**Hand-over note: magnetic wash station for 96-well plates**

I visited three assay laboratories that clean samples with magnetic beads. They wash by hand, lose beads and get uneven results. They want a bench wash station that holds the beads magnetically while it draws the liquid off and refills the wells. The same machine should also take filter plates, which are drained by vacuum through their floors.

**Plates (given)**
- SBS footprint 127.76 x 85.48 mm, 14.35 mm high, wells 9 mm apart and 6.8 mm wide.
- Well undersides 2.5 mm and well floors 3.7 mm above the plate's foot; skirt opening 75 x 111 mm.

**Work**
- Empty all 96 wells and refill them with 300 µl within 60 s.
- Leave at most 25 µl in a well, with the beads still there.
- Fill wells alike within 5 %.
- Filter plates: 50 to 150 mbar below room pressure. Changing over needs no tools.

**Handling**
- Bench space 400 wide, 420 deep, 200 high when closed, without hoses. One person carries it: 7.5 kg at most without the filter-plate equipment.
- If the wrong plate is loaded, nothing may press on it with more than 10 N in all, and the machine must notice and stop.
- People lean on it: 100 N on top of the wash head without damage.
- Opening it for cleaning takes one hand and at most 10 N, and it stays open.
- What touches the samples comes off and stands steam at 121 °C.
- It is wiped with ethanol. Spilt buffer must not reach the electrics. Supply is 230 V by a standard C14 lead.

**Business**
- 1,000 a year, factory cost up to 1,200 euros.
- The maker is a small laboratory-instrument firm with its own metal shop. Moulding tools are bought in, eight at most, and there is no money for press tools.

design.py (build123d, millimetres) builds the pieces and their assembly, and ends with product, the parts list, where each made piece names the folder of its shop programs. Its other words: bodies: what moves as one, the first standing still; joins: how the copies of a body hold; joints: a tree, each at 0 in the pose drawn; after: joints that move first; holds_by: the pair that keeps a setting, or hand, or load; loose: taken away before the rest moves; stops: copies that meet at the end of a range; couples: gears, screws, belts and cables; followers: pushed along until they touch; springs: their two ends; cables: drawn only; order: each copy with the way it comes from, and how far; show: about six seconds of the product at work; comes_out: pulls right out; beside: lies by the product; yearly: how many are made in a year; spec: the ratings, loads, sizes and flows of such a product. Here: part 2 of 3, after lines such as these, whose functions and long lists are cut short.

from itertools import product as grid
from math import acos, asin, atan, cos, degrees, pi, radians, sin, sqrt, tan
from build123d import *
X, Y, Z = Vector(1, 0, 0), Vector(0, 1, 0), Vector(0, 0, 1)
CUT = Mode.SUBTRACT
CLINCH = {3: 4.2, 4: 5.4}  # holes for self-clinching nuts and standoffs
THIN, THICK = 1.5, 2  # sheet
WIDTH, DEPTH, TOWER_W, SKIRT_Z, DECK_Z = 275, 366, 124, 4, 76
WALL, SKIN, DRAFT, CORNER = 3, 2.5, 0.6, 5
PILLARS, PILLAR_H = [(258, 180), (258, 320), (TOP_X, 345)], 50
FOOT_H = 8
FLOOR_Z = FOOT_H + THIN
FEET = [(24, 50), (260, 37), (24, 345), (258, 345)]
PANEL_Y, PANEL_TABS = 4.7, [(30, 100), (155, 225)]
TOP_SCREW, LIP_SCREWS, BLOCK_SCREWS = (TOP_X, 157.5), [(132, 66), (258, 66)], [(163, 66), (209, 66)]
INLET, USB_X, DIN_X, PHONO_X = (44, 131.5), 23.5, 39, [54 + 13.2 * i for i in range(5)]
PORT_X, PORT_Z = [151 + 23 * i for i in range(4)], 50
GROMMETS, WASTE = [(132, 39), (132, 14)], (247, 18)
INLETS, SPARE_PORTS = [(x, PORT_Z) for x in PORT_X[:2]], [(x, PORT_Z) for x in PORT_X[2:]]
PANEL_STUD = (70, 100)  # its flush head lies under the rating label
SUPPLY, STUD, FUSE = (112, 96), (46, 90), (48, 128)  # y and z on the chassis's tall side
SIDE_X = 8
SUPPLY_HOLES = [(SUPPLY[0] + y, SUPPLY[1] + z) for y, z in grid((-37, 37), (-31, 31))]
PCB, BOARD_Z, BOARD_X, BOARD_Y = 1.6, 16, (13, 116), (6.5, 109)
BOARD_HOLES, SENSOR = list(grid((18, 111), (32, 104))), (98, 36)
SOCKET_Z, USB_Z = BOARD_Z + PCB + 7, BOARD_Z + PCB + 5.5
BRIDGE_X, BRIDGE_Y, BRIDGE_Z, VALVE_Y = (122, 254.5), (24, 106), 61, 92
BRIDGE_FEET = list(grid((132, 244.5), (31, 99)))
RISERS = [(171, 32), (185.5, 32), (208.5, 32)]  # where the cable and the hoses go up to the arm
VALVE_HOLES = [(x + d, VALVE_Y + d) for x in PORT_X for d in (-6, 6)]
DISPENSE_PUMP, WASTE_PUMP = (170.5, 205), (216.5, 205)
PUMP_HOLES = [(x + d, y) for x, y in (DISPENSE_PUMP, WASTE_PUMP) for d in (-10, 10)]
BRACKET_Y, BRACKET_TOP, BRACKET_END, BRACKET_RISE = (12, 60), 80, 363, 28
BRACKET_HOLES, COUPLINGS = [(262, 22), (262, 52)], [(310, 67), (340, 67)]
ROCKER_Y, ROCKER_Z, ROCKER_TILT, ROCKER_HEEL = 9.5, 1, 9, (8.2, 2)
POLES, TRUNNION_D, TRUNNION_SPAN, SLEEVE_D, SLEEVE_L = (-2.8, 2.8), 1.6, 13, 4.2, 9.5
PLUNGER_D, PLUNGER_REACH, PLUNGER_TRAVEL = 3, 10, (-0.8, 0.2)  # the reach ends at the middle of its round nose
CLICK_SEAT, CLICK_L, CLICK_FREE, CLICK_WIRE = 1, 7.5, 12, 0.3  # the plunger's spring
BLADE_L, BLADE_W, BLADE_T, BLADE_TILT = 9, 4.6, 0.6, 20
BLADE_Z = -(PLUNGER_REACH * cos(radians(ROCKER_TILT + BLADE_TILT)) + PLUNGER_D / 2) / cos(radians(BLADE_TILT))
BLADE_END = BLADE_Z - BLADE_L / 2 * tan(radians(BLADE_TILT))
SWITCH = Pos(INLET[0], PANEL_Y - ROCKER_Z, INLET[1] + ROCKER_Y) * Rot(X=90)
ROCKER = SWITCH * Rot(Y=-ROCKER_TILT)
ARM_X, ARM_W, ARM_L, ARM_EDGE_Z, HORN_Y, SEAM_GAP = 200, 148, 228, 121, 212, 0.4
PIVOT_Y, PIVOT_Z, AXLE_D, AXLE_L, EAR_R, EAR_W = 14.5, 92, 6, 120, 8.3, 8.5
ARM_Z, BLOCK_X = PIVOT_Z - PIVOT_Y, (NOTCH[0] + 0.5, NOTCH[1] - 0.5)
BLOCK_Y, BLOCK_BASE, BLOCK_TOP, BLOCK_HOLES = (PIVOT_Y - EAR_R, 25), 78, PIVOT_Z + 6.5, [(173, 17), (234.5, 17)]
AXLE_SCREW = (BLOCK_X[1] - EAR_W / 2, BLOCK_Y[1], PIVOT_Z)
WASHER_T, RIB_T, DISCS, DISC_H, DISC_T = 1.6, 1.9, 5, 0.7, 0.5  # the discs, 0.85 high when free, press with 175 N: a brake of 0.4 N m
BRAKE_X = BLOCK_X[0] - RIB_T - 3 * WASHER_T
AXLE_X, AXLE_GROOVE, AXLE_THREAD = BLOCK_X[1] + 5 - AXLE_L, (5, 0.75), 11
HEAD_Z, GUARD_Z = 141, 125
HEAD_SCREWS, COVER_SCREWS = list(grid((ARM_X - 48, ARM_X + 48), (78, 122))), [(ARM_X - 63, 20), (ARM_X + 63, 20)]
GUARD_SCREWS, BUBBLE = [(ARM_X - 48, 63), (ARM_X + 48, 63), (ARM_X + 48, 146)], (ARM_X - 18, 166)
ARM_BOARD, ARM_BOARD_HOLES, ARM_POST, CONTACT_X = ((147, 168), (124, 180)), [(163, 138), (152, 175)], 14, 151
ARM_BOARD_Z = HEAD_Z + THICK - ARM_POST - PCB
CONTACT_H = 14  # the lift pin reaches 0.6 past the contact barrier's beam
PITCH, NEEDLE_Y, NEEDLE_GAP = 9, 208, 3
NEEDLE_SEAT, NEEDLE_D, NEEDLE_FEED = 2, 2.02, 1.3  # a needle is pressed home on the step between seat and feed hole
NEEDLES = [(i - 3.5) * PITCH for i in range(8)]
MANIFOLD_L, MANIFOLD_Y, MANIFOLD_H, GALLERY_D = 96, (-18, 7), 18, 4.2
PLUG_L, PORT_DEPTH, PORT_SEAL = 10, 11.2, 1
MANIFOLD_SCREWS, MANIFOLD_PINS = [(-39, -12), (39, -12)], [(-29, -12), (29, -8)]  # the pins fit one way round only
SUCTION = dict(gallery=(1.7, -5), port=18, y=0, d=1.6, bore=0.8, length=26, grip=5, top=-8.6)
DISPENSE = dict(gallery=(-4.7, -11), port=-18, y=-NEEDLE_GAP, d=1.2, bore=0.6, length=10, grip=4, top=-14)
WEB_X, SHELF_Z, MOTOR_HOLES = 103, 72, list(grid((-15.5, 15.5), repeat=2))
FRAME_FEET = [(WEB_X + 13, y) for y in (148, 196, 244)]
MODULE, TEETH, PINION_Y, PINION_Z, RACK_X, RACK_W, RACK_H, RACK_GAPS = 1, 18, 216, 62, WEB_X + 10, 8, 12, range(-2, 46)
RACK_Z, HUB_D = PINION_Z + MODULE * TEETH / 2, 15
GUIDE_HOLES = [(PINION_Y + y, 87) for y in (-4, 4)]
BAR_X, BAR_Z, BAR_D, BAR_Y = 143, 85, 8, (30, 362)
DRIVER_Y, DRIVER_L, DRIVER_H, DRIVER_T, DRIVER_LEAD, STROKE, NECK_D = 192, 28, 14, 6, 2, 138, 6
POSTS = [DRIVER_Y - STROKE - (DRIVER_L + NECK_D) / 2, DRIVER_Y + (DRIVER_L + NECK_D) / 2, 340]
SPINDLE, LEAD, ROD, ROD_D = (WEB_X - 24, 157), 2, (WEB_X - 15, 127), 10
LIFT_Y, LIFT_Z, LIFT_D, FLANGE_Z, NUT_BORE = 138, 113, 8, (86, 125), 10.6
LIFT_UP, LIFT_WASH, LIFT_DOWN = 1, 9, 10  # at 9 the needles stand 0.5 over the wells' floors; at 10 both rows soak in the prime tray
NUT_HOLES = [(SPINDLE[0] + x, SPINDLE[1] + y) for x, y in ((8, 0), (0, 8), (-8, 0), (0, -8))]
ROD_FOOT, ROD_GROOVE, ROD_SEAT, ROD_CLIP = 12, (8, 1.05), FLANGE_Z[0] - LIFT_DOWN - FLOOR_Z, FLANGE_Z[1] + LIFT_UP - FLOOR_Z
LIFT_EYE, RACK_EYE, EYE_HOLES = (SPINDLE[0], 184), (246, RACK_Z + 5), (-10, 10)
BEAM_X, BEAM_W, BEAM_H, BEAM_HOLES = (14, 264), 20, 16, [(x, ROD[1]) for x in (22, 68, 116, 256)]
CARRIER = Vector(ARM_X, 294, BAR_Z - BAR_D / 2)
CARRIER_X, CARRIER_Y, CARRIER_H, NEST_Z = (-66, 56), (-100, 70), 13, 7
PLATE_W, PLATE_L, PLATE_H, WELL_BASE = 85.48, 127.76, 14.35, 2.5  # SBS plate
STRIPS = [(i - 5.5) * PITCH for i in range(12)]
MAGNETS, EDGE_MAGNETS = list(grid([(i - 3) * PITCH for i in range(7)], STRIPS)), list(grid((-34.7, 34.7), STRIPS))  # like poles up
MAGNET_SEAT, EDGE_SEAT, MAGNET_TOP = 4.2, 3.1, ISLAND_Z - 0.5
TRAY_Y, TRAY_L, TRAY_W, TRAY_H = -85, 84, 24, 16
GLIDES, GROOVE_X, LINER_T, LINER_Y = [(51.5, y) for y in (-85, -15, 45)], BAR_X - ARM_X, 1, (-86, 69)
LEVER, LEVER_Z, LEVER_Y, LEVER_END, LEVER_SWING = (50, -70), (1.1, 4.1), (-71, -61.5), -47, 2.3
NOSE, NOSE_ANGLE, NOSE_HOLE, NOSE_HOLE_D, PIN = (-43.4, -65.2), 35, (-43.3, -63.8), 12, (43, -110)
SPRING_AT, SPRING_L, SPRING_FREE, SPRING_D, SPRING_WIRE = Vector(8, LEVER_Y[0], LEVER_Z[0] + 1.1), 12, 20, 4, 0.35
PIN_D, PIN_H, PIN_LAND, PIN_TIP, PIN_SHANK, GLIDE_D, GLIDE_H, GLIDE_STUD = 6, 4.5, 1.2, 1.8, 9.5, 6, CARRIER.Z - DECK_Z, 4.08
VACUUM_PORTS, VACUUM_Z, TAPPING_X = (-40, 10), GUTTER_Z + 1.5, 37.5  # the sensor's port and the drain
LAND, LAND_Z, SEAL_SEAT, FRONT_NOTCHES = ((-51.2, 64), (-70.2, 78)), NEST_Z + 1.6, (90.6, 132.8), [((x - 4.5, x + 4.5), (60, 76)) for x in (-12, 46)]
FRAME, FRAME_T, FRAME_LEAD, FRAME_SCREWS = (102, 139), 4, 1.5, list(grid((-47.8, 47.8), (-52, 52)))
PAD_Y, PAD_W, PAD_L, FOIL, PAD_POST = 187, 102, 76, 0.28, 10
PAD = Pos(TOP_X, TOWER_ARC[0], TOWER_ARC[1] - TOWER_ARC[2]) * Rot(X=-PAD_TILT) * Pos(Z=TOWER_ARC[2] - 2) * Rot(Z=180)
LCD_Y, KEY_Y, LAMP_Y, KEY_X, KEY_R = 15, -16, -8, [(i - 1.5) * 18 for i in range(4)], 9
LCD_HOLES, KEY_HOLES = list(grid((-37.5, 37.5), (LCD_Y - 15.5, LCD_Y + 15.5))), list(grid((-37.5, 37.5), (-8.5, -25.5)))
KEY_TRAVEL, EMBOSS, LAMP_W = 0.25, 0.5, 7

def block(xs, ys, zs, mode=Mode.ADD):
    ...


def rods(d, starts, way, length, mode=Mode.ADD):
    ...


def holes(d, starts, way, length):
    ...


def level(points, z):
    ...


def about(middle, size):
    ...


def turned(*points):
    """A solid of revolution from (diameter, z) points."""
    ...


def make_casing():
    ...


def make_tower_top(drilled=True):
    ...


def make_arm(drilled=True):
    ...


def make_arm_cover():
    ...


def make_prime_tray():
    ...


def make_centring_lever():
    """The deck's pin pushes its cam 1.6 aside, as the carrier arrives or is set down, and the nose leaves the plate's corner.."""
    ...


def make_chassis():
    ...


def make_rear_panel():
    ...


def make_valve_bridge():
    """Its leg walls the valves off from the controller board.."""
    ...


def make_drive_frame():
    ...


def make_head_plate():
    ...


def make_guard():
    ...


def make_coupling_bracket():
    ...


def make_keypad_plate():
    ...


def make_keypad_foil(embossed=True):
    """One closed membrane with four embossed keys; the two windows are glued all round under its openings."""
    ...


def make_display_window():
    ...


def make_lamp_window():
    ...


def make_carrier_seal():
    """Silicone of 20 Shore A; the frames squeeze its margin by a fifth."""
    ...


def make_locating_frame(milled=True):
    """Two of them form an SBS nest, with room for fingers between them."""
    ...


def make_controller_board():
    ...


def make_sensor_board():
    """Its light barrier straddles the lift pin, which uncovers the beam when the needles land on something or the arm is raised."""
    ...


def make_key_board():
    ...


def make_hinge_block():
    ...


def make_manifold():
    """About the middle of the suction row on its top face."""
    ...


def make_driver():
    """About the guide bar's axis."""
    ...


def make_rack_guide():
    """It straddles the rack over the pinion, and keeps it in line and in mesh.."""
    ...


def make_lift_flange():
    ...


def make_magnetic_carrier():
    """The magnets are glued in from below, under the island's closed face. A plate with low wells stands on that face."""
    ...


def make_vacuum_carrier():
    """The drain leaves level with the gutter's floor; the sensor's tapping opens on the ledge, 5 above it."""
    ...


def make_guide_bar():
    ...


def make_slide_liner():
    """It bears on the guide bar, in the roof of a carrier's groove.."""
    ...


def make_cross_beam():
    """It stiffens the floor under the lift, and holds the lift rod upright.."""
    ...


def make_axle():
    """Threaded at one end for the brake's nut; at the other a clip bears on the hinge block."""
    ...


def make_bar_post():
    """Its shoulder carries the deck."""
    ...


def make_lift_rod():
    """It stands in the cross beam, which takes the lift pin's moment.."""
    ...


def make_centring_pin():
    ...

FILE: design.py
def make_glide():
    """Its stud is knurled."""
    return turned((0, -GLIDE_H), (GLIDE_D - 1, -GLIDE_H), (GLIDE_D, 0.5 - GLIDE_H), (GLIDE_D, 0), (GLIDE_STUD, 0), (GLIDE_STUD, 3.5), (3.5, 4), (0, 4))


def make_pinion():
    pitch_r = MODULE * TEETH / 2
    base, root, tip = pitch_r * cos(radians(20)), pitch_r - 1.25 * MODULE, pitch_r + MODULE
    half = lambda r: degrees((pi * MODULE - 0.1) / 4 / pitch_r + tan(radians(20)) - radians(20) - tan(acos(base / r)) + acos(base / r))
    at = lambda r, angle: (r * cos(radians(angle)), r * sin(radians(angle)))
    with BuildPart() as pinion:
        with BuildSketch() as tooth:
            with BuildLine():
                flanks = [Spline([at(r, side * half(r)) for r in (base, pitch_r - 0.3, pitch_r, pitch_r + 0.5, tip)]) for side in (-1, 1)]
                Line(flanks[0] @ 1, flanks[1] @ 1)
                Polyline(flanks[0] @ 0, at(root - 1, -half(base)), at(root - 1, half(base)), flanks[1] @ 0)
            make_face()
        with BuildSketch():
            Circle(root)
            with PolarLocations(0, TEETH):
                add(tooth.face())
        extrude(amount=RACK_W)
        rods(HUB_D, [(0, 0, RACK_W)], Z, RACK_W)
        holes(5, [(0, 0, 0)], Z, 16)
        holes(3, [(0, 0, RACK_W + 4)], X, 8)
    return pinion.part


def make_rack():
    """About its pitch line over the pinion, teeth down."""
    m, slope, rear = MODULE, tan(radians(20)), DRIVER_Y - DRIVER_L / 2 - PINION_Y
    with BuildPart() as rack:
        block(about(0, RACK_W), (rear, STROKE + 5), (-m, RACK_H - m))
        with BuildSketch(Plane.YZ), Locations([(k * pi * m, 0) for k in RACK_GAPS]):
            Polygon(*[(side * (pi * m / 4 + 0.025 - z * slope), z) for side, z in ((-1, -m), (1, -m), (1, 1.25 * m), (-1, 1.25 * m))], align=None)
        extrude(amount=RACK_W, both=True, mode=CUT)
        holes(3, [(0, DRIVER_Y - PINION_Y + y, -m) for y in (-5, 5)], Z, RACK_H)
    return rack.part


def tube(d, bore, length):
    return turned((bore, 0), (d, 0), (d, length), (bore, length))


def needle_outline(row):
    """From the tip up: the stem, the shank that seals in its seat, and a lead-in. The two rows' shanks lie at different heights, so no web is pressed from both sides."""
    top, shank = row["length"], row["length"] - row["grip"]
    return [(row["d"], 0), (row["d"], shank - 1), (NEEDLE_D, shank), (NEEDLE_D, top - 0.9), (1.7, top)]


def make_needle(row):
    return turned((row["bore"], row["length"]), (row["bore"], 0), *needle_outline(row))


def make_suction_needle():
    return make_needle(SUCTION)


def make_dispense_needle():
    return make_needle(DISPENSE)


def make_lever_spring():
    return tube(SPRING_D, SPRING_D - 2 * SPRING_WIRE, SPRING_L)


# ---- Bought parts

def hexagon(across, zs, mode=Mode.ADD):
    add(Solid.extrude(Face(Wire.make_polygon([(across / sqrt(3) * sin(k * pi / 3), across / sqrt(3) * cos(k * pi / 3), zs[0]) for k in range(6)])), Z * (zs[1] - zs[0])), mode=mode)


def screw(d, length, head="pan"):
    across, high, crest = {"pan": (2 * d - 0.4 * (d > 2.5), 0.8 * d, 1.1 * d), "cap": (1.5 * d + {2.5: 0.75}.get(d, 1), d, 1.5 * d + 0.4), "button": (1.9 * d, 0.55 * d, d), "set": (0, 0, 0)}[head]
    with BuildPart() as part:
        top = [(d, 0), (across, 0), (across, high * {"cap": 0.9, "pan": 0.45, "button": 0.2}[head]), (crest, high)] if high else [(d, 0)]
        add(turned((0, -length), (0.76 * d, -length), (d, 0.12 * d - length), *top, (0, high)))
        if head == "pan":
            block(about(0, d), about(0, 0.2 * d), (0.4 * high, high), CUT)
            block(about(0, 0.2 * d), about(0, d), (0.4 * high, high), CUT)
        else:
            hexagon(d * (0.5 if head == "set" else 0.7), (high - 0.4 * d, high), CUT)
    return part.part


def nut(across, d, high):
    with BuildPart() as part:
        hexagon(across, (0, high))
        holes(d, [(0, 0, 0)], Z, high)
    return part.part


def clinch_nut(d):
    across, high = {3: (6.3, 1.5), 4: (7.9, 2)}[d]
    return turned((d, -0.9), (CLINCH[d], -0.9), (CLINCH[d], 0), (across, 0), (across, high), (d, high))


def dowel(d, length):
    return turned((0, 0), (0.8 * d, 0), (d, 0.1 * d), (d, length - 0.1 * d), (0.8 * d, length), (0, length))


def barb(z=0, hose=3):
    """A tail for hose of that bore."""
    return [(hose * size, z + up) for size, up in ((1.05, 0), (1.05, 2), (1.25, 2), (1.05, 5.5), (1.25, 5.5), (0.95, 9))]


def tail(hose=3):
    return turned((hose - 1, 0), *barb(0, hose), (hose - 1, 9))


def make_pillar():
    with BuildPart() as pillar:
        hexagon(5.5, (0, PILLAR_H))
        rods(3, [(0, 0, 0)], -Z, 6)
        holes(3, [(0, 0, PILLAR_H)], -Z, 6)
    return pillar.part


def make_clip(across, root, t):
    with BuildPart() as clip:
        add(tube(across, root, t))
        block(about(0, 0.85 * root), (0, across), (0, t), CUT)
    return clip.part


def make_disc_spring():
    """As fitted, about its middle."""
    half = DISC_H / 2
    return turned((12.5, -half), (12.5, DISC_T - half), (6.2, half), (6.2, half - DISC_T))


def make_frame_screw():
    with BuildPart() as part:
        add(turned((0, -8), (1.9, -8), (2.5, -7.7), (2.5, -1.25), (4.7, -0.15), (4.7, 0), (0, 0)))
        hexagon(1.5, (-1, 0), CUT)
    return part.part


def make_connector():
    with BuildPart() as connector:
        add(turned((0, -10.8), (5, -10.8), (5, 0), *barb(3), (0, 12)))
        hexagon(8, (0, 3))
        holes(2, [(0, 0, -11)], Z, 23)
    return connector.part


def make_inlet_union():
    """The barb under a supply hose."""
    return turned((2, 10), *barb(1)[::-1], (8.5, 1), (8.5, 0), (6, 0), (6, -6), *[(d, -z) for d, z in barb(6)], (2, -15))


def make_coupling_insert():
    return turned((2, -12), (7.8, -12), (7.8, -7), (6.4, -7), (6.4, -5.5), (7.8, -5.5), (7.8, 0), (12, 0), (12, 6), *barb(6), (2, 15))


def make_sensor_filter():
    """Its membrane passes air and holds liquid back."""
    return turned((2, 12), *barb(3)[::-1], (17, 2), (17, -2), *[(d, -z) for d, z in barb(3)], (2, -12))


def make_y_piece():
    with BuildPart() as piece:
        rods(7, [(0, 0, -3.5)], Z, 7)
        add([Rot(Z=angle) * Rot(X=-90) * Pos(Z=3) * tail() for angle in (0, 135, 225)])
        for angle in (0, 135, 225):
            holes(2, [(0, 0, 0)], Y.rotate(Axis.Z, angle), 4)
    return piece.part


def make_stepper():
    with BuildPart() as motor:
        block(about(0, 42.3), about(0, 42.3), (-34, 0))
        chamfer(motor.edges().filter_by(Axis.Z), 4.5)
        rods(22, [(0, 0, 0)], Z, 2)
        holes(3, level(MOTOR_HOLES, 0), -Z, 4.5)
        holes(5.1, [(0, 0, 2)], -Z, 30)
    return motor.part


def make_motor_shaft():
    with BuildPart() as shaft:
        rods(5, [(0, 0, -27.9)], Z, 51.9)
        block((2, 3), (-3, 3), (9, 24), CUT)
    return shaft.part


def make_spindle_nut():
    with BuildPart() as part:
        add(turned((8, -11.5), (10.2, -11.5), (10.2, 0), (22, 0), (22, 3.5), (8, 3.5)))
        holes(3.5, [(x - SPINDLE[0], y - SPINDLE[1], 0) for x, y in NUT_HOLES], Z, 3.5)
    return part.part


def make_fork(slot, high=14, screwed=True):
    """A light barrier, whose beam lies 3 from its tips, or the bubble sensor round its hose."""
    with BuildPart() as fork:
        block(about(0, 26), about(0, 7), (0, high))
        block(about(0, slot), about(0, 7), (3, high), CUT)
        if screwed:
            holes(3, [(x, 0, 0) for x in EYE_HOLES], Z, 6)
    return fork.part


def make_valve():
    with BuildPart() as valve:
        block(about(0, 20), about(0, 20), (-17, 0))
        rods(19, [(0, 0, -17)], -Z, 22)
        add([Pos(0, 10 * side, PORT_Z - BRIDGE_Z + THIN) * Rot(X=-90 * side) * tail() for side in (-1, 1)])
        holes(3, [(d, d, 0) for d in (-6, 6)], -Z, 6)
        rods(1, [(x, 8, -30) for x in (-2.5, 2.5)], Y, 6)
    return valve.part


def pump_head(outlet):
    block(about(0, 42), about(0, 28), (0, 52))
    add([Pos(x, -14, 44) * Rot(X=90) * tail(hose) for x, hose in ((-8, 3), (8, outlet))])
    holes(3, [(x, 0, 0) for x in (-10, 10)], Z, 6)


def make_dispense_pump():
    """One turn of its stepper is one stroke, 50 microlitres for each of eight wells."""
    with BuildPart() as pump:
        pump_head(3)
        block(about(0, 42), (14, 48), (2, 44))
    return pump.part


def make_waste_pump():
    with BuildPart() as pump:
        pump_head(5)
        rods(38, [(0, 14, 21)], Y, 60)
        rods(1, [(x, 74, 21) for x in (-8, 8)], Y, 4)
    return pump.part


def make_fuse_holder():
    with BuildPart() as holder:
        block(about(0, 25), about(0, 11), (0, 16))
        for x in (-10, 10):
            block(about(x, 0.8), about(0, 4.8), (16, 22))
        holes(3, [(0, 0, 0)], Z, 5.5)
    return holder.part


def make_supply():
    with BuildPart() as supply:
        block(about(0, 99), about(0, 82), (0, 30))
        block((32.5, 50), about(0, 82), (16, 30), CUT)
        rods(6, [(41, 9.5 * k, 16) for k in range(-2, 3)], Z, 2)
        holes(3, level(grid((-37, 37), (-31, 31)), 0), Z, 3)
    return supply.part


def make_inlet():
    """C14 inlet: pins 4 x 2, 14 apart. The rocker's heels stop on the floor of its well."""
    floor = ROCKER_Z - ROCKER_HEEL[0] * sin(radians(ROCKER_TILT)) - ROCKER_HEEL[1] * cos(radians(ROCKER_TILT))
    with BuildPart() as inlet:
        with BuildSketch():
            RectangleRounded(31, 38, 4)
        extrude(amount=3)
        with BuildSketch():
            RectangleRounded(27.2, 33.7, 2.2)
        extrude(amount=-24)
        with BuildSketch(Plane.XY.offset(3)), Locations((0, -7)):
            Polygon((-12.3, -8.3), (12.3, -8.3), (12.3, 3.3), (7.3, 8.3), (-7.3, 8.3), (-12.3, 3.3), align=None)
        extrude(amount=-16.5, mode=CUT)
        for x, y, tip in ((-7, -9, -1), (7, -9, -1), (0, -5, 2)):
            block(about(x, 2), about(y, 4), (-32, tip))
        block(about(0, 19.2), about(ROCKER_Y, 11), (floor, 3), CUT)
        for y in POLES:
            block(about(0, BLADE_L), about(ROCKER_Y + y, BLADE_W), (ROCKER_Z + BLADE_END - BLADE_T, floor), CUT)
        holes(TRUNNION_D + 0.1, [(0, ROCKER_Y - TRUNNION_SPAN / 2 - 0.1, ROCKER_Z)], Y, TRUNNION_SPAN + 0.2)
        block(about(0, 28.6), about(0, 8), (-5, -THIN - 0.1))
        block(about(0, 24.6), about(0, 2.6), (-5, 0), CUT)
    return inlet.part


def make_rocker():
    heel, depth = ROCKER_HEEL
    with BuildPart() as rocker:
        with BuildSketch(Plane.XZ):
            Polygon((-8.8, 4.2), (0, 2.8), (8.8, 4.2), (heel, -depth), (-heel, -depth), align=None)
        extrude(amount=5.4, both=True)
        rods(TRUNNION_D, [(0, -TRUNNION_SPAN / 2, 0)], Y, TRUNNION_SPAN)
        rods(SLEEVE_D, [(0, y, 0) for y in POLES], -Z, SLEEVE_L)
        holes(PLUNGER_D + 0.1, [(0, y, CLICK_SEAT) for y in POLES], -Z, CLICK_SEAT + SLEEVE_L)
    return rocker.part


def make_rocker_plunger():
    with BuildPart() as plunger:
        with BuildSketch(Plane.XZ):
            with Locations((0, CLICK_SEAT - CLICK_L)):
                Rectangle(PLUNGER_D, PLUNGER_REACH + CLICK_SEAT - CLICK_L, align=(Align.CENTER, Align.MAX))
            with Locations((0, -PLUNGER_REACH)):
                Circle(PLUNGER_D / 2)
            split(bisect_by=Plane.YZ)
        revolve(axis=Axis.Z)
    return plunger.part


def make_contact_blade():
    """It tips as the plunger passes its middle."""
    top = [(-BLADE_L / 2, BLADE_END), (0, BLADE_Z), (BLADE_L / 2, BLADE_END)]
    with BuildPart() as blade:
        with BuildSketch(Plane.XZ):
            Polygon(*top, *[(x, z - BLADE_T) for x, z in reversed(top)], align=None)
        extrude(amount=BLADE_W / 2, both=True)
    return blade.part


def make_usb_socket():
    with BuildPart() as socket:
        block(about(0, 12), about(0, 11), (-16, 0))
        block(about(0, 8.5), about(0, 7.8), (-9, 0), CUT)
        block(about(0, 5.6), about(0, 3.2), (-9, -0.5))
    return socket.part


def make_din_socket():
    with BuildPart() as socket:
        block(about(0, 14), about(0, 14), (-15, -2))
        add(turned((0, -2), (12, -2), (12, 0.5), (10, 0.5), (10, -1), (8.4, -1), (8.4, 0), (0, 0)))
        holes(1, level(grid((-2.5, 2.5), (-2, 0, 2)), 0), -Z, 6)
    return socket.part


def make_phono_socket():
    with BuildPart() as socket:
        block(about(0, 10), (-7, 5), (-12, -2))
        rods(8.3, [(0, 0, -2)], Z, 9)
        holes(6.6, [(0, 0, 7)], -Z, 1.5)
        holes(3.3, [(0, 0, 7)], -Z, 13)
    return socket.part


def make_pressure_sensor():
    with BuildPart() as sensor:
        block(about(0, 7.5), about(0, 7.5), (0, 4))
        add(Pos(Z=4) * tube(3.3, 1.2, 6))
    return sensor.part


def grommet(hole, bore, lip):
    return turned((bore, lip), (hole + 3, lip), (hole + 4, 0), (hole, 0), (hole, -THIN), (hole + 4, -THIN), (hole + 3, -THIN - lip), (bore, -THIN - lip))


def make_coupling():
    """Bulkhead quick coupling, thread 1/2-24; the hose's end points to +z."""
    return turned((2, 24), *barb(15)[::-1], (8, 14), (10.5, 13), (10.5, 10), (12.7, 9.5), (12.7, -THICK), (18, -THICK), (18, -14), (8, -14), (8, 0), (2, 2))


def make_coupling_latch():
    with BuildPart() as latch:
        with BuildSketch(Plane.XZ.offset(-9)), Locations((0, -9)):
            RegularPolygon(6.5, 8, rotation=22.5)
        extrude(amount=-1)
        block(about(0, 12), (-8, 10), (-15, -14))
        holes(8, [(0, 0, -15)], Z, 1)
    return latch.part


def make_usb_plug(width, high):
    with BuildPart() as plug:
        with BuildSketch():
            RectangleRounded(width + 5, high + 4, 2)
        extrude(amount=-24, taper=2)
        add(turned((0, -23), (8, -23), (5.5, -37), (0, -37)))
    return plug.part


def make_usb_shell(width, high):
    with BuildPart() as shell:
        block(about(0, width), about(0, high), (0, 12))
        block(about(0, width - 0.8), about(0, high - 0.8), (3, 12), CUT)
    return shell.part


def make_display():
    with BuildPart() as display:
        block(about(0, 80), about(0, 36), (-PCB, 0))
        block(about(0, 71.3), about(0, 24.3), (0, 7.6))
        holes(3, [(x, y - LCD_Y, 0) for x, y in LCD_HOLES], -Z, PCB)
    return display.part


def make_switch():
    with BuildPart() as switch:
        block(about(0, 6), about(0, 6), (0, 3.5))
        holes(3.6, [(0, 0, 2.5 - KEY_TRAVEL)], Z, 2)
    return switch.part


def make_lamp():
    with BuildPart() as lamp:
        add(turned((0, 3), (3.8, 3), (3.8, 4), (3, 4), (3, 7.3), (1.5, 8.1), (0, 8.1)))
        rods(0.5, [(x, 0, 0) for x in (-1.27, 1.27)], Z, 3.5)
    return lamp.part


def make_earth_lug():
    with BuildPart() as lug:
        block(about(0, 4), (2.5, 16), (0, 0.8))
        add(tube(8, 4.3, 0.8))
    return lug.part


def make_microplate():
    with BuildPart() as plate:
        with BuildSketch():
            RectangleRounded(PLATE_W, PLATE_L, 3.2)
        extrude(amount=2.41)
        block(about(0, PLATE_W - 3.6), about(0, PLATE_L - 3.6), (2, PLATE_H))
        block(about(0, PLATE_W - 5.6), about(0, PLATE_L - 5.6), (0, WELL_BASE), CUT)
        holes(6.8, level(grid(NEEDLES, STRIPS), WELL_BASE + 1.2), Z, PLATE_H)
    return plate.part


# ---- Places

def facing(way, points, x_dir=None):
    return [Plane(point, x_dir=x_dir, z_dir=way).location for point in points]


def rear(points, y=PANEL_Y):
    return facing(-Y, [(x, y, z) for x, z in points], X)


def on_axle(*xs):
    return [Pos(x, PIVOT_Y, PIVOT_Z) * Rot(Y=90) for x in xs]


PANEL_FEET = [(x, 16) for a, b in PANEL_TABS for x in (a + 10, b - 10)]
FLOOR_HOLES = BEAM_HOLES + [ROD] + FRAME_FEET + BRIDGE_FEET + PUMP_HOLES + [(BAR_X, y) for y in POSTS] + PANEL_FEET + PILLARS
HEAD, ON_CARRIER = Pos(ARM_X, NEEDLE_Y, HEAD_Z), Pos(CARRIER)
LEAN = degrees(atan(GLIDE_H / (GLIDES[0][0] - 2.5 - CARRIER_X[0])))
SPARE = Pos(150, 395, 0) * Rot(Z=90) * Rot(Y=-LEAN) * Pos(X=-CARRIER_X[0])
MOTOR = Plane((WEB_X, PINION_Y, PINION_Z), x_dir=Z, z_dir=X).location
PLUG_A, PLUG_B = Plane((238, -54, 4.3), x_dir=(1, 3, 0), z_dir=(3, -1, 0)).location, Plane((147, -80, 5.7), x_dir=(3, 4, 0), z_dir=(-4, 3, 0)).location
Y_PIECES, FILTER = [(x - 8, 140, 52) for x, _ in (DISPENSE_PUMP, WASTE_PUMP)], Pos(134, 62, 30) * Rot(X=-90)
STUDS = [Pos(SIDE_X, *STUD) * Rot(Y=90) * Rot(Z=90), Pos(PANEL_STUD[0], PANEL_Y, PANEL_STUD[1]) * Rot(X=-90) * Rot(Z=90)]
LUGS = [at * Pos(Z=THIN + 4.5 * k) * Rot(Z=180 * k) for at in STUDS for k in range(2)]  # each earth wire has a lug and a nut of its own
PORTS = [HEAD * Pos(row["port"], MANIFOLD_Y[0], row["gallery"][1]) * Rot(X=90) for row in (SUCTION, DISPENSE)] + [SPARE * Pos(CARRIER_X[1], y, VACUUM_Z) * Rot(Y=90) for y in VACUUM_PORTS]
GALLERY_ENDS = [HEAD * Pos(side * MANIFOLD_L / 2, *row["gallery"]) * Rot(Y=90 * side) for side in (-1, 1) for row in (SUCTION, DISPENSE)]
INSERTS = facing(-X, [(170, 374, 6), (230, 387, 6)])  # the ends of the vacuum carrier's hoses, which plug into the couplings

if __name__ == "__main__":
    pan6, pan10, clinch, washer, tray, glide = screw(3, 6), screw(3, 10), clinch_nut(3), tube(7, 3.2, 0.5), make_prime_tray(), make_glide()
    stepper, connector, coupling, switch, valve, phono = make_stepper(), make_connector(), make_coupling(), make_switch(), make_valve(), make_phono_socket()
    post, magnet, edge_magnet, tapper = make_bar_post(), dowel(4, 5), dowel(3, 5), screw(2.9, 22)
    lip = [(x, z, (z - SKIRT_Z) * tan(radians(DRAFT))) for x, z in (TOP_SCREW, *LIP_SCREWS)] + [(x, z, PANEL_Y) for x, z in BLOCK_SCREWS]
    assembly = Compound(children=[
        Location() * make_chassis(),  # Chassis-1
        *[at * clinch for at in facing(Z, level(FEET + BRACKET_HOLES, FLOOR_Z))],  # Chassis nut
        *[Pos(x, y, FOOT_H) * turned((3.3, 0), (15, 0), (12.5, -FOOT_H), (6.8, -FOOT_H), (6.8, -2.2), (3.3, -2.2)) for x, y in FEET],  # Foot
        *[at * pan6 for at in facing(-Z, level(FEET, FOOT_H - 2.2))],  # Foot screw
        *[at * pan6 for at in facing(-Z, level(FLOOR_HOLES, FOOT_H))],  # Floor screw
        *[Pos(x, y, FOOT_H) * tube(CLINCH[3], 3, BOARD_Z - FOOT_H) for x, y in BOARD_HOLES],  # Board standoff
        *[at * turned((0, 0), (4, 0), (4, 11.5), (3.1, 12), (0, 12)) for at in STUDS],  # Earth stud
        *[at * make_earth_lug() for at in LUGS],  # Earth lug
        *[at * Pos(Z=0.8) * tube(8, 4.3, 0.5) for at in LUGS],  # Lock washer
        *[at * Pos(Z=1.3) * nut(7, 4, 3.2) for at in LUGS],  # Earth nut
        Plane((SIDE_X + THIN, *SUPPLY), x_dir=-Y, z_dir=X).location * make_supply(),  # Power supply-1
        *[at * washer for at in facing(-X, [(SIDE_X, y, z) for y, z in SUPPLY_HOLES])],  # Supply washer
        *[at * screw(3, 4) for at in facing(-X, [(SIDE_X - 0.5, y, z) for y, z in SUPPLY_HOLES])],  # Supply screw
        Plane((SIDE_X + THIN, *FUSE), x_dir=Y, z_dir=X).location * make_fuse_holder(),  # Fuse holder-1
        Pos(SIDE_X, *FUSE) * Rot(Y=-90) * pan6,  # Holder screw-1
        Pos(Z=BOARD_Z) * make_controller_board(),  # Controller board-1
        *[at * pan6 for at in facing(Z, level(BOARD_HOLES, BOARD_Z + PCB))],  # Board screw
        *[at * make_usb_socket() for at in rear([(USB_X, USB_Z)])],  # USB socket
        *[at * make_din_socket() for at in rear([(DIN_X, SOCKET_Z)])],  # DIN socket
        *[at * phono for at in rear([(x, SOCKET_Z) for x in PHONO_X])],  # Phono socket
        Pos(*SENSOR, BOARD_Z + PCB) * make_pressure_sensor(),  # Pressure sensor-1
        Location() * make_drive_frame(),  # Drive frame-1
        *[at * clinch for at in facing(Z, level(FRAME_FEET, FLOOR_Z + THICK))],  # Frame nut
        MOTOR * stepper,  # Transport motor-1
        MOTOR * make_motor_shaft(),  # Motor shaft-1
        MOTOR * Pos(Z=RACK_X - RACK_W / 2 - WEB_X) * make_pinion(),  # Pinion-1
        Pos(RACK_X + RACK_W, PINION_Y, PINION_Z + 7) * screw(3, 5, "set"),  # Pinion screw-1

        Pos(RACK_X, PINION_Y, RACK_Z) * make_rack(),  # Rack-1
        Location() * make_rack_guide(),  # Rack guide-1
        *[at * pan10 for at in facing(-X, [(WEB_X, y, z) for y, z in GUIDE_HOLES])],  # Guide screw
        Pos(*SPINDLE, SHELF_Z - THICK) * stepper,  # Lift motor-1
        Pos(*SPINDLE, SHELF_Z - THICK) * turned((0, -27.9), (5, -27.9), (5, 3), (8, 3), (8, 69), (6, 70), (0, 70)),  # Spindle-1
        *[at * Pos(x, y, THICK) * pan6 for at in (MOTOR, Pos(*SPINDLE, SHELF_Z - THICK)) for x, y in MOTOR_HOLES],  # Motor screw
        Pos(Z=FLOOR_Z) * make_cross_beam(),  # Cross beam-1
        Pos(*ROD, FLOOR_Z) * make_lift_rod(),  # Lift rod-1
        Pos(*ROD, FLANGE_Z[1] + LIFT_UP) * make_clip(16, ROD_GROOVE[0], 1),  # Rod clip-1
        Location() * make_lift_flange(),  # Lift flange-1
        Pos(*SPINDLE, FLANGE_Z[1]) * make_spindle_nut(),  # Spindle nut-1
        *[at * pan10 for at in facing(Z, level(NUT_HOLES, FLANGE_Z[1] + 3.5))],  # Nut screw
        Pos(SPINDLE[0] - 14, LIFT_Y, LIFT_Z) * Rot(Y=90) * dowel(LIFT_D, 90),  # Lift pin-1
        Pos(ROD[0] - 6, LIFT_Y, FLANGE_Z[1]) * screw(4, 8, "set"),  # Lift pin screw-1
        Pos(*LIFT_EYE, SHELF_Z) * make_fork(14, FLANGE_Z[0] + 3 - SHELF_Z),  # Lift barrier-1
        Plane((WEB_X + THICK, *RACK_EYE), x_dir=Z, z_dir=X).location * make_fork(14),  # Light barrier-1
        *[at * pan6 for at in facing(-Z, level([(LIFT_EYE[0] + x, LIFT_EYE[1]) for x in EYE_HOLES], SHELF_Z - THICK))],  # Shelf screw
        *[at * pan6 for at in facing(-X, [(WEB_X, RACK_EYE[0], RACK_EYE[1] + z) for z in EYE_HOLES])],  # Web screw
        Location() * make_valve_bridge(),  # Valve bridge-1
        *[at * clinch for at in facing(Z, level(BRIDGE_FEET, FLOOR_Z + THIN))],  # Bridge nut
        *[at * clinch_nut(4) for at in facing(-Z, level(BLOCK_HOLES, BRIDGE_Z - THIN))],  # Hinge nut
        *[Pos(x, VALVE_Y, BRIDGE_Z - THIN) * valve for x in PORT_X],  # Valve
        *[at * pan6 for at in facing(Z, level(VALVE_HOLES, BRIDGE_Z))],  # Valve screw
        Pos(*DISPENSE_PUMP, FLOOR_Z) * make_dispense_pump(),  # Dispense pump-1
        Pos(*WASTE_PUMP, FLOOR_Z) * make_waste_pump(),  # Waste pump-1
        *[Pos(at) * make_y_piece() for at in Y_PIECES],  # Hose Y
        FILTER * make_sensor_filter(),  # Sensor filter-1
        *[Pos(BAR_X, y, FLOOR_Z) * post for y in POSTS],  # Bar post
        Location() * make_rear_panel(),  # Rear panel-1
        *[at * clinch for at in facing(Z, level(PANEL_FEET, FLOOR_Z + THIN))],  # Tab nut
        *[at * clinch for at in facing(Y, [(x, PANEL_Y + THIN, z) for x, z in (TOP_SCREW, *LIP_SCREWS)])],  # Panel nut
        *[at * make_inlet() for at in rear([INLET])],  # Mains inlet
        ROCKER * make_rocker(),  # Rocker-1
        *[ROCKER * Pos(0, y, CLICK_SEAT - CLICK_L) * tube(PLUNGER_D, PLUNGER_D - 2 * CLICK_WIRE, CLICK_L) for y in POLES],  # Rocker spring
        *[ROCKER * Pos(Y=y) * make_rocker_plunger() for y in POLES],  # Rocker plunger
        *[SWITCH * Pos(Y=y) * make_contact_blade() for y in POLES],  # Contact blade
        *[at * grommet(8, 5, 1.8) for at in rear(GROMMETS) + facing(Z, level(RISERS, BRIDGE_Z))],  # Grommet
        *[at * grommet(12, 8, 2) for at in rear([WASTE])],  # Waste grommet
        *[at * turned((0, 1), (9.5, 1), (10, 0), (8, 0), (8, -THIN), (8.7, -THIN - 0.3), (7.4, -7), (6, -7), (6, 0), (0, 0)) for at in rear(SPARE_PORTS)],  # Hole plug
        *[at * make_inlet_union() for at in rear(INLETS)],  # Inlet union
        *[at * nut(10, 6, 3.2) for at in rear(INLETS, PANEL_Y + THIN + 3.2)],  # Union nut
        Location() * make_casing(),  # Casing-1
        *[Pos(x, y, FLOOR_Z + PILLAR_H) * Rot(X=180) * tube(4, 3, -4) for x, y in PILLARS],  # Insert
        *[Pos(x, y, FLOOR_Z + PILLAR_H) * Rot(X=180) * make_pillar() for x, y in PILLARS],  # Pillar
        Pos(CARRIER.X + PIN[0], CARRIER.Y + PIN[1], DECK_Z) * make_centring_pin(),  # Centring pin-1
        Pos(CARRIER.X + PIN[0], CARRIER.Y + PIN[1], DECK_Z - WALL) * Rot(X=180) * (nut(7, 4, 3.2) + Pos(Z=3.2) * tube(6.6, 4, 1.8)),  # Pin nut-1
        *[rear([(x, z)], y)[0] * washer for x, z, y in lip],  # Rear washer
        *[rear([(x, z)], y - 0.5)[0] * screw(3, 12, "button") for x, z, y in lip[:1]],  # Top screw
        *[rear([(x, z)], y - 0.5)[0] * screw(3, 8, "button") for x, z, y in lip[1:]],  # Rear screw
        Location() * make_hinge_block(),  # Hinge block-1
        *[Pos(x, y, BLOCK_BASE) * screw(4, 22, "cap") for x, y in BLOCK_HOLES],  # Hinge screw
        *[at * make_axle() for at in on_axle(AXLE_X)],  # Axle
        *[at * tube(12, 6.4, WASHER_T) for at in on_axle(BRAKE_X + WASHER_T, BLOCK_X[0] - WASHER_T)],  # Friction washer
        *[at * tube(18, 6.4, WASHER_T) for at in on_axle(BRAKE_X)],  # Axle washer
        *[at * Rot(X=180 * k + 180) * make_disc_spring() for k in range(DISCS) for at in on_axle(BRAKE_X - (k + 0.5) * DISC_H)],  # Disc spring
        *[at * Rot(X=180) * (nut(10, 6, 5.2) + Pos(Z=5.2) * tube(9.5, 6, 1.8)) for at in on_axle(BRAKE_X - DISCS * DISC_H)],  # Axle nut
        *[at * Rot(Z=180) * make_clip(11, AXLE_GROOVE[0], 0.7) for at in on_axle(BLOCK_X[1])],  # Axle clip
        Pos(AXLE_SCREW[0], PIVOT_Y + AXLE_D / 2 + 6, PIVOT_Z) * Rot(X=-90) * screw(3, 6, "set"),  # Axle screw-1
        Pos(BAR_X, BAR_Y[0], BAR_Z) * Rot(X=-90) * make_guide_bar(),  # Guide bar-1
        *[Pos(BAR_X, y, BAR_Z + 0.5) * screw(2.5, 10, "cap") for y in POSTS],  # Bar screw
        Pos(BAR_X, DRIVER_Y, BAR_Z) * make_driver(),  # Driver-1
        *[Pos(RACK_X, DRIVER_Y + y, BAR_Z + DRIVER_T / 2) * screw(3, 16) for y in (-5, 5)],  # Rack screw
        Location() * make_tower_top(),  # Tower top-1
        PAD * make_keypad_plate(),  # Keypad plate-1
        PAD * make_keypad_foil(),  # Keypad foil-1
        PAD * Pos(0, LCD_Y) * make_display_window(),  # Display window-1
        PAD * Pos(0, LAMP_Y) * make_lamp_window(),  # Lamp window-1
        *[PAD * at * tube(CLINCH[3], 2.5, PAD_POST) for at in facing(-Z, level(LCD_HOLES + KEY_HOLES, 0))],  # Keypad standoff
        *[PAD * at * screw(2.5, 6) for at in facing(-Z, level(LCD_HOLES + KEY_HOLES, -PAD_POST - PCB))],  # Keypad screw
        PAD * Pos(0, LCD_Y, -PAD_POST) * make_display(),  # Display-1
        PAD * Pos(Z=-PAD_POST - PCB) * make_key_board(),  # Key board-1
        PAD * Pos(0, LAMP_Y, -PAD_POST) * make_lamp(),  # Power LED-1
        *[PAD * Pos(x, KEY_Y, -PAD_POST) * switch for x in KEY_X],  # Key switch
        *[PAD * Pos(x, KEY_Y, 2.5 - PAD_POST) * Solid.make_cylinder(1.75, PAD_POST + EMBOSS - 2.5) for x in KEY_X],  # Switch plunger
        Location() * make_arm(),  # Arm-1
        Location() * make_arm_cover(),  # Arm cover-1
        Location() * make_head_plate(),  # Head plate-1
        *[at * tapper for at in facing(-Z, level(HEAD_SCREWS, HEAD_Z) + level(COVER_SCREWS, HEAD_Z + THICK))],  # Cover screw
        *[at * tube(CLINCH[3], 3, HEAD_Z + THICK - GUARD_Z) for at in facing(-Z, level(GUARD_SCREWS, HEAD_Z + THICK))],  # Guard standoff
        Location() * make_guard(),  # Guard-1
        *[at * pan6 for at in facing(-Z, level(GUARD_SCREWS, GUARD_Z - THIN))],  # Guard screw
        Pos(*BUBBLE, HEAD_Z) * Rot(X=180) * make_fork(5),  # Bubble sensor-1
        *[Pos(BUBBLE[0] + x, BUBBLE[1], HEAD_Z + THICK) * pan6 for x in EYE_HOLES],  # Sensor screw
        *[at * tube(CLINCH[3], 3, ARM_POST) for at in facing(-Z, level(ARM_BOARD_HOLES, HEAD_Z + THICK))],  # Sensor standoff
        Pos(Z=ARM_BOARD_Z) * make_sensor_board(),  # Sensor board-1
        Pos(CONTACT_X, LIFT_Y, ARM_BOARD_Z) * Rot(180, 0, 90) * make_fork(14, CONTACT_H, screwed=False),  # Contact barrier-1
        *[at * pan6 for at in facing(-Z, level(ARM_BOARD_HOLES, ARM_BOARD_Z))],  # Sensor board screw
        *[HEAD * Pos(x, y, THICK) * clinch for x, y in MANIFOLD_SCREWS],  # Head nut
        HEAD * make_manifold(),  # Manifold-1
        *[HEAD * Pos(x, y, -5.5) * dowel(3, 8) for x, y in MANIFOLD_PINS],  # Manifold pin
        *[HEAD * at * screw(3, 22, "cap") for at in facing(-Z, level(MANIFOLD_SCREWS, -MANIFOLD_H))],  # Manifold screw
        *[HEAD * Pos(x, SUCTION["y"], SUCTION["top"] - SUCTION["length"]) * make_suction_needle() for x in NEEDLES],  # Suction needle
        *[HEAD * Pos(x, DISPENSE["y"], DISPENSE["top"] - DISPENSE["length"]) * make_dispense_needle() for x in NEEDLES],  # Dispense needle
        *[at * tube(8, 5, PORT_SEAL) for at in GALLERY_ENDS],  # Gallery seal
        *[at * Pos(Z=PORT_SEAL) * screw(5, PLUG_L, "cap") for at in GALLERY_ENDS],  # Gallery plug
        *[at * tube(8, 5, PORT_SEAL) for at in PORTS],  # Port seal
        *[at * Pos(Z=PORT_SEAL) * connector for at in PORTS[:2]],  # Hose connector
        ON_CARRIER * make_magnetic_carrier(),  # Magnetic carrier-1
        *[ON_CARRIER * Pos(x, y, MAGNET_TOP - 5) * magnet for x, y in MAGNETS],  # Magnet
        *[ON_CARRIER * Pos(x, y, MAGNET_TOP - 5) * edge_magnet for x, y in EDGE_MAGNETS],  # Edge magnet
        *[at * Pos(GROOVE_X, 0, BAR_D) * make_slide_liner() for at in (ON_CARRIER, SPARE)],  # Slide liner
        *[at * Pos(x, y) * glide for at in (ON_CARRIER, SPARE) for x, y in GLIDES],  # Glide
        *[at * Pos(0, TRAY_Y, NEST_Z) * tray for at in (ON_CARRIER, SPARE)],  # Prime tray
        ON_CARRIER * make_centring_lever(),  # Centring lever-1
        ON_CARRIER * Pos(SPRING_AT) * Rot(X=90) * make_lever_spring(),  # Lever spring-1
        ON_CARRIER * Pos(*LEVER, CARRIER_H + 0.1) * washer,  # Lever washer-1
        ON_CARRIER * Pos(*LEVER, CARRIER_H + 0.6) * screw(2.9, 9.5),  # Lever screw-1
        ON_CARRIER * Pos(Z=NEST_Z) * make_microplate(),  # Microplate-1
        SPARE * make_vacuum_carrier(),  # Vacuum carrier-1
        SPARE * Pos(Z=NEST_Z) * make_carrier_seal(),  # Carrier seal-1
        *[SPARE * Pos(Z=LAND_Z) * Rot(Z=turn) * make_locating_frame() for turn in (0, 180)],  # Locating frame
        *[SPARE * Pos(x, y, LAND_Z + FRAME_T) * make_frame_screw() for x, y in FRAME_SCREWS],  # Frame screw
        *[at * Pos(Z=PORT_SEAL) * connector for at in PORTS[2:]],  # Vacuum connector
        *[at * make_coupling_insert() for at in INSERTS],  # Coupling insert
        Location() * make_coupling_bracket(),  # Coupling bracket-1
        *[at * pan6 for at in facing(-Z, level(BRACKET_HOLES, FOOT_H - THICK))],  # Bracket screw
        *[at * coupling for at in rear(COUPLINGS[:1], BRACKET_Y[0])],  # Violet coupling
        *[at * coupling for at in rear(COUPLINGS[1:], BRACKET_Y[0])],  # Red coupling
        *[at * make_coupling_latch() for at in rear(COUPLINGS, BRACKET_Y[0])],  # Coupling latch
        *[at * nut(16, 12.7, 3.5) for at in rear(COUPLINGS, BRACKET_Y[0])],  # Coupling nut
        PLUG_A * make_usb_plug(12, 4.5),  # USB A plug-1
        PLUG_A * make_usb_shell(12, 4.5),  # USB A shell-1
        PLUG_B * make_usb_plug(8, 7.3),  # USB B plug-1
        PLUG_B * make_usb_shell(8, 7.3),  # USB B shell-1
    ])


def many(name, last, first=1):
    return [f"{name}-{k}" for k in range(first, last + 1)]


def one(*names):
    return [f"{name}-1" for name in names]


def put(copies, way, travel=40):
    return {"put": one(copies) if isinstance(copies, str) and copies[0] != "@" else [copies] if isinstance(copies, str) else copies, "from": way, "travel": travel}


def group(name, first, steps, way, travel):
    return [{"group": name, "steps": [{"put": one(first)}, *steps]}, put("@" + name, way, travel)]


def joined(copies, to, how):
    return [[copy, to + "-1", how] for copy in copies]


def made(name, material, finish, **more):
    return {name: {"folder": name.lower().replace(" ", "_"), "material": material, "finish": finish, **more}}


def unit(name, sold_as, finish, material, grams, **more):
    return {name: {"bought": sold_as, "finish": finish, "material": material, "grams": grams, **more}}


def standard(size, *names):
    """What clinches into stainless sheet is of a hardened grade."""
    grade = 420 if size.startswith(("CLINCH", "STANDOFF", "STUD")) else 316
    return {name: {"bought": size, "finish": "stainless steel", "material": f"stainless steel {grade}"} for name in names}


def thread(d, starts, way, length, male=False, pitch=None):
    return [{"male": male, "d": d, "pitch": pitch or {3: 0.5, 4: 0.7, 5: 0.8, 6: 1}[d], "from": start, "to": Vector(start) + way * length} for start in starts]


def line(d, finish, start, end, *points):
    """A hose or wire through points of the frame (or of the body that a point names first), which leaves along start and arrives along end."""
    spots = [Vector(*point[-3:]) for point in points]
    ways = [start, *((c - a).normalized() for a, c in zip(spots, spots[2:])), end]
    return {"d": d, "finish": finish, "through": [[point[0] if len(point) > 3 else "frame", spot, way] for point, spot, way in zip(points, spots, ways)]}


def on(place, *point):
    return tuple((place * Pos(*point)).position)


# Where each lead plugs into the controller board
PLUGS = {"supply": (24, 42), "keypad": (25.25, 58), "lift eye": (24, 72), "rack eye": (24, 82), "arm": (24, 92), "lift": (44, 103), "transport": (62, 103),
         "dispense": (80, 103), "waste": (99, 103), **{f"valve {k + 1}": (110, 48 + 12 * k) for k in range(4)}}
RIBBON, LCD_PLUG = (-17, -26), (14, -26)  # on the back of the key board
ARM_PLUG, BUBBLE_PLUG = (163, 152), (163, 172)  # under the sensor board


def lead(plug, d, end, *points):
    return line(d, "grey PVC cable", Z, end, (*PLUGS[plug], BOARD_Z + PCB), (*PLUGS[plug], 34), *points)


def riser(k):
    """Up through the bridge, and in a loop that gives 30 of slack for raising the arm."""
    x, y = RISERS[k]
    return (x, y, BRIDGE_Z - 5), (x, y, DECK_Z), *[("arm", x, *point) for point in ((24, 104), (20, 132), (36, 147), (56, 134))]


def pair(plug, end, spread, *points):
    """A red and a black wire, which part toward two terminals."""
    way = [Vector(*PLUGS[plug], BOARD_Z + PCB), Vector(*PLUGS[plug], 34), *map(Vector, points)]
    return [line(1.6, colour, Z, end, *(tuple(point + side * 1.25 * X) for point in way[:-1]), tuple(way[-1] + side * spread * X)) for side, colour in ((-1, "red wire"), (1, "black wire"))]


HOSE, VACUUM_HOSE, CREAM, STEEL, HOUSING = "clear silicone hose", "clear PVC hose", "#e2ded2 plastic", "stainless steel 304", "PC-ABS V0"
PUMP_IN, PUMP_OUT = ([(x + side, y - 22, FLOOR_Z + 44) for x, y in (DISPENSE_PUMP, WASTE_PUMP)] for side in (-8, 8))
SUCTION_END, DISPENSE_END = [("arm", *on(at, 0, 0, 12)) for at in PORTS[:2]]
TERMINAL = [(SIDE_X + THIN + 18, SUPPLY[0] - 41, SUPPLY[1] + 9.5 * k) for k in range(2, -3, -1)]
FUSE_IN, FUSE_OUT = [(SIDE_X + THIN + 22, FUSE[0] + y, FUSE[1]) for y in (-10, 10)]
EARTH = [on(at, 0, 15, 0.5) for at in LUGS]
KEY_UP = Plane(PAD).z_dir
cables = [
    line(5, HOSE, -Y, Vector(3, -2, 0).normalized(), (PORT_X[0], PANEL_Y - 9, PORT_Z), (163, -15, 36), (175, -24, 22), (174, -42, 17), (151, -49, 13), (115, -50, 12), (63, -58, 9), (22, -62, 8), (3, -51, 8),
         (25, -38, 14), (69, -37, 17), (130, -35, 17), (180, -29, 9), (216, -26, 4), (252, -27, 3), (280, -36, 3), (294, -59, 3), (285, -79, 3), (261, -91, 3), (236, -88, 3), (211, -74, 3), (191, -55, 3), (220, -59, 6), (249, -73, 3), (266, -84, 3)),
    line(3, "#e6cfb4 rubber", -Y, -Y, (110, -36, 32), (112, -52, 24), (113, -56, 8), (111, -36, 2), (108, -12, 4), (108, -14, 20), (110, -34, 32)),  # the rubber band round the hoses
    line(5, HOSE, -Y, -X, (PORT_X[1], PANEL_Y - 9, PORT_Z), (181, -18, 38), (182, -34, 26), (168, -44, 22), (114, -44, 18), (51, -48, 13), (6, -47, 8), (-21, -50, 3), (-66, -62, 3)),
    line(8, "#e4dcb8 silicone hose", -Y, -X, PUMP_OUT[1], (242, 155, 50), (246, 110, 44), (WASTE[0] - 2, 50, 24), (WASTE[0], 12, WASTE[1]), (WASTE[0], 0, WASTE[1]), (226, -17, 7), (203, -24, 5), (160, -19, 6), (104, -17, 8), (47, -19, 10), (2, -25, 12)),
    line(4.5, VACUUM_HOSE, -Y, -Z, (COUPLINGS[0][0], -8, COUPLINGS[0][1]), (317, -26, 48), (318, -43, 18), (298, -51, 8), (272, -43, 5), (235, -28, 11), (195, -12, 14), (150, -9, 14), (GROMMETS[1][0], 0, GROMMETS[1][1]), (GROMMETS[1][0], 12, GROMMETS[1][1]), (133, 30, 22), on(FILTER, 0, 0, -11)),
    line(4.5, VACUUM_HOSE, Y, -Z, on(FILTER, 0, 0, 11), (134, 98, 38), (122, 112, 50), (104, 98, 52), (98, 52, 48), (*SENSOR, BOARD_Z + PCB + 9)),
    line(4.5, VACUUM_HOSE, -Y, Y, (COUPLINGS[1][0], -8, COUPLINGS[1][1]), (336, -30, 40), (318, -49, 13), (295, -56, 4), (261, -51, 4), (217, -37, 12), (174, -22, 22), (142, -12, 34), (GROMMETS[0][0], 0, GROMMETS[0][1]), (GROMMETS[0][0], 12, GROMMETS[0][1]), (175, 18, 36), (212, 20, 36), (222, 42, 44), (PORT_X[3], VALVE_Y - 18, PORT_Z)),
    *[line(4.5, VACUUM_HOSE, Y, X, on(port, 0, 0, 12), *points, on(insert, 0, 0, 14)) for port, insert, points in zip(PORTS[2:], INSERTS, (
        ((168, 546, 3), (90, 540, 3), (52, 490, 3), (50, 408, 3), (74, 375, 3)), ((124, 538, 6), (84, 526, 3), (64, 480, 3), (62, 412, 3), (78, 387, 3), (130, 387, 3))))],
    # Their loops let the inlet hoses be pushed on while the rear panel still stands 50 back
    *[line(5, HOSE, Y, Y, (x, PANEL_Y + 14, z), (x, 30, 42), (x, 34, 24), (x, 46, 15), (x, 58, 24), (x, 62, 42), (x, VALVE_Y - 18, z)) for x, z in INLETS],
    *[line(5, HOSE, Y, Vector(side, 1, 0).normalized(), (x, VALVE_Y + 18, PORT_Z), (y[0] - 8 * side, y[1] - 8, y[2])) for x, y, side in zip(PORT_X, (Y_PIECES[0],) * 2 + (Y_PIECES[1],) * 2, (1, -1, 1, -1))],
    *[line(5, HOSE, Y, Y, (x, y + 11, z), port) for (x, y, z), port in zip(Y_PIECES, PUMP_IN)],
    line(5, HOSE, -Y, Y, PUMP_OUT[0], (190, 164, 42), (226, 148, 34), (236, 120, 34), (236, 78, 32), (216, 54, 28), (191, 38, 34), *riser(1), ("arm", BUBBLE[0], 100, 133), ("arm", *BUBBLE, 133), DISPENSE_END),
    line(5, HOSE, -Y, Y, (PORT_X[2], VALVE_Y - 18, PORT_Z), (200, 54, 44), (207, 38, 45), *riser(2), ("arm", 216, 110, 135), SUCTION_END),
    line(4.5, "black rubber", -Plane(PLUG_B).z_dir, Plane(PLUG_A).z_dir, on(PLUG_B, 0, 0, -37), (196, -110, 3), (224, -111, 3), (247, -95, 3), (238, -69, 10), (206, -52, 24), (158, -44, 29), (101, -42, 27), (39, -45, 21), (-3, -55, 12), (-13, -64, 3), (7, -69, 3),
         (57, -50, 3), (125, -56, 3), (137, -84, 3), (165, -110, 8), (193, -99, 9), (193, -69, 3), (166, -45, 3), (98, -5, 3), (37, -4, 14), (7, -9, 12), (16, -28, 3), (104, -31, 3), (170, -35, 3), on(PLUG_A, 0, 0, -37)),
    line(2.5, "brown wire", Y, -X, (INLET[0] - 7, PANEL_Y + 32, INLET[1] - 9), (39, 44, 124), (37, 42, 129), FUSE_IN),
    line(2.5, "brown wire", X, -X, FUSE_OUT, (42, 64, 122), TERMINAL[0]),
    line(2.5, "blue wire", Y, -X, (INLET[0] + 7, PANEL_Y + 32, INLET[1] - 9), (INLET[0] + 7, 58, 112), TERMINAL[1]),
    line(2.5, "green-yellow wire", Y, -Z, (INLET[0], PANEL_Y + 32, INLET[1] - 5), (43, 50, 120), (22, 47, 116), EARTH[0]),
    line(2.5, "green-yellow wire", -Z, X, EARTH[1], (22, 38, 66), (36, 20, 88), EARTH[2]),
    line(2.5, "green-yellow wire", X, -X, TERMINAL[2], (60, 58, 96), (94, 26, 98), EARTH[3]),
    *[line(2, colour, X, -Z, terminal, (38, 58, 62), (PLUGS["supply"][0] + x, PLUGS["supply"][1], BOARD_Z + PCB)) for x, terminal, colour in zip((2.5, -2.5), TERMINAL[3:], ("black wire", "red wire"))],
    lead("keypad", 4, KEY_UP, (44, 80, 60), (46, 140, 120), (70, 205, 130), on(PAD, *RIBBON, -PAD_POST - PCB)),
    line(4, "grey PVC cable", -KEY_UP, KEY_UP, on(PAD, *LCD_PLUG, -PAD_POST - PCB), on(PAD, 0, 2, -26), on(PAD, -13, LCD_Y + 15.5, -PAD_POST - PCB)),
    lead("lift", 4, X, (46, 118, 37), (40, 146, 41), (SPINDLE[0] - 21.15, SPINDLE[1], 42)),  # the motor's socket is turned away from the lift rod
    lead("transport", 4, Z, (54, 122, 32), (60, 160, 26), (72, 195, 22), (WEB_X - 29, PINION_Y, PINION_Z - 21.15)),
